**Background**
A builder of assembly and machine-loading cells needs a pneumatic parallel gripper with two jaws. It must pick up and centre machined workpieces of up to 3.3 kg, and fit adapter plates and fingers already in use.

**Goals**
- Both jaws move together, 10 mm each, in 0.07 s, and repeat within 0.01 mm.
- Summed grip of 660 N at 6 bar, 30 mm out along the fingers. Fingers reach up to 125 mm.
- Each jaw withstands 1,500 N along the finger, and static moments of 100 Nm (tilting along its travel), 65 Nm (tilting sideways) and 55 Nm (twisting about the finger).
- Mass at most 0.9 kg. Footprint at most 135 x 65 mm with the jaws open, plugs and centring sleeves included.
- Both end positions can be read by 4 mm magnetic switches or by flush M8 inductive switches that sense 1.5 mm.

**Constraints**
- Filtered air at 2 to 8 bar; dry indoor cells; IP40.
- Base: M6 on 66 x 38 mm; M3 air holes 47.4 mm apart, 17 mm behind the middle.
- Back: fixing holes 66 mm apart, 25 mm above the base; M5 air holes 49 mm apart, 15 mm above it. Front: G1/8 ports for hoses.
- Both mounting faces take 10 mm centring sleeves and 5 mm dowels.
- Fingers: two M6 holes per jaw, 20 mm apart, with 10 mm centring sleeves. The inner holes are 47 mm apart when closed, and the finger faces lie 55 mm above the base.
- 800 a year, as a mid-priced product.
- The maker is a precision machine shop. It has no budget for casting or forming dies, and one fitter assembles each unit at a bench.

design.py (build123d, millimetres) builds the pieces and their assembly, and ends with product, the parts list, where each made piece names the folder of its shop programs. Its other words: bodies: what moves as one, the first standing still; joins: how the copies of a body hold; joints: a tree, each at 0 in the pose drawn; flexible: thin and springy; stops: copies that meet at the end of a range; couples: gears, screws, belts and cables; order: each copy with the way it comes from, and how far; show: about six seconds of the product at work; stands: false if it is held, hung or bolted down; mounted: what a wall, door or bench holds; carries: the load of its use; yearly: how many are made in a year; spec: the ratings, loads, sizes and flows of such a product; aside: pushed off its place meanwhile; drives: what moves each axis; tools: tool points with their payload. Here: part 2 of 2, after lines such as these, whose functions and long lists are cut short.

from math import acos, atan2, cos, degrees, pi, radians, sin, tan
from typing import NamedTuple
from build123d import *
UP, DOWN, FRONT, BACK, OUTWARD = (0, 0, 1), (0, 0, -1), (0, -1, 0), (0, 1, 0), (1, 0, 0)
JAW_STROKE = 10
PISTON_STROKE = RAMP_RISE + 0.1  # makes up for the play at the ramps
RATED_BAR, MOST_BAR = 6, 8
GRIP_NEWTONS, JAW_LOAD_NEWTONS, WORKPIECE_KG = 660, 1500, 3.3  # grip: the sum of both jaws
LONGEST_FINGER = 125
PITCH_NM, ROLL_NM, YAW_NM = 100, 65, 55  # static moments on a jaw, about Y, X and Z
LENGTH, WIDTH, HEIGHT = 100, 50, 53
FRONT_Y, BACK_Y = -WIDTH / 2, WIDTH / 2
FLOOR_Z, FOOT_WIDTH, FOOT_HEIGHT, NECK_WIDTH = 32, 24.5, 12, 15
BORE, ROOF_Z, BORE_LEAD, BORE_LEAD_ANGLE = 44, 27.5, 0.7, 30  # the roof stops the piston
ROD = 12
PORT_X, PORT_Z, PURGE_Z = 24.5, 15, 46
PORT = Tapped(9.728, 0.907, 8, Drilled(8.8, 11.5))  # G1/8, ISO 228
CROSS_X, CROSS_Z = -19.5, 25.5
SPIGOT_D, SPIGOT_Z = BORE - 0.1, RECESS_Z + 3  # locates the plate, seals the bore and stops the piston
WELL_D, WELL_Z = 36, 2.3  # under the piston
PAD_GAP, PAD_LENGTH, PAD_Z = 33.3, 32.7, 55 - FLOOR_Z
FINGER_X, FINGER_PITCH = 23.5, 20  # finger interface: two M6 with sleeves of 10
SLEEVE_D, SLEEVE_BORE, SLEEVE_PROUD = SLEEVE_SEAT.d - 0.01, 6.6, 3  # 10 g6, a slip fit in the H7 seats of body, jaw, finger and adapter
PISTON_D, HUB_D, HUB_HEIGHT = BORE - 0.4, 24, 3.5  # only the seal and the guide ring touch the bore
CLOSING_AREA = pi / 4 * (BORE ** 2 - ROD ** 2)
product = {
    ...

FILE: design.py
    "spec": {
        "grams": 810,
        "size": [LENGTH, None, FLOOR_Z + PAD_Z + SLEEVE_PROUD],
        "ip": 40,
        "mates": [["Body-1", "G1/8"], ["Body-1", "M5"], ["Body-1", "M6"], ["Jaw-1", "M6"], ["Jaw-2", "M6"]],
        "work": [{"drive": "piston", "by": "fluid", "out": out, "travel": JAW_STROKE, "newtons": GRIP_NEWTONS / 2, "rated": round(CLOSING_AREA * RATED_BAR / 10)}
                 for out in ("right jaw", "left jaw")],
        "loads": [{"in": "Body-1", "bar": MOST_BAR},
                  *[{"on": f"Jaw-{n}", "newtons": JAW_LOAD_NEWTONS, "way": list(DOWN), "at": [side * (FINGER_X + FINGER_PITCH / 2), 0, FLOOR_Z + PAD_Z]} for n, side in ((1, 1), (2, -1))],
                  *[{"on": f"Jaw-{n}", "newtons": GRIP_NEWTONS / 2 * MOST_BAR / RATED_BAR, "way": [side, 0, 0], "at": [side * FINGER_X, 0, FLOOR_Z + PAD_Z + LONGEST_FINGER]}
                    for n, side in ((1, 1), (2, -1))],
                  *[{"on": "Jaw-1", "newtons": 1000 * moment / LONGEST_FINGER, "way": list(way), "at": [FINGER_X + FINGER_PITCH / 2 + dx, 0, FLOOR_Z + PAD_Z + dz]}
                    for moment, way, dx, dz in ((PITCH_NM, OUTWARD, 0, LONGEST_FINGER), (ROLL_NM, BACK, 0, LONGEST_FINGER), (YAW_NM, BACK, LONGEST_FINGER, 0))]],
        "flows": [{"of": "air", "bar": RATED_BAR, "in": [-PORT_X, FRONT_Y + PORT.depth, PORT_Z], "out": [-(BORE + ROD) / 4, 0, CROSS_Z], "bore": 2},
                  {"of": "air", "bar": RATED_BAR, "in": [PORT_X, FRONT_Y + PORT.depth, PORT_Z], "out": [(WELL_D + HUB_D) / 4, 0, (WELL_Z + SPIGOT_Z) / 2], "bore": 2}],
    },
    "show": [
        {"move": {"piston": PISTON_STROKE}, "seconds": 1.5}, {"move": {"piston": 0}, "seconds": 1.5},
        {"move": {"piston": PISTON_STROKE}, "seconds": 0.5}, {"move": {"piston": PISTON_STROKE / 3}, "seconds": 1},
        {"move": {"piston": PISTON_STROKE}, "seconds": 0.5}, {"move": {"piston": 0}, "seconds": 1},
    ],
}
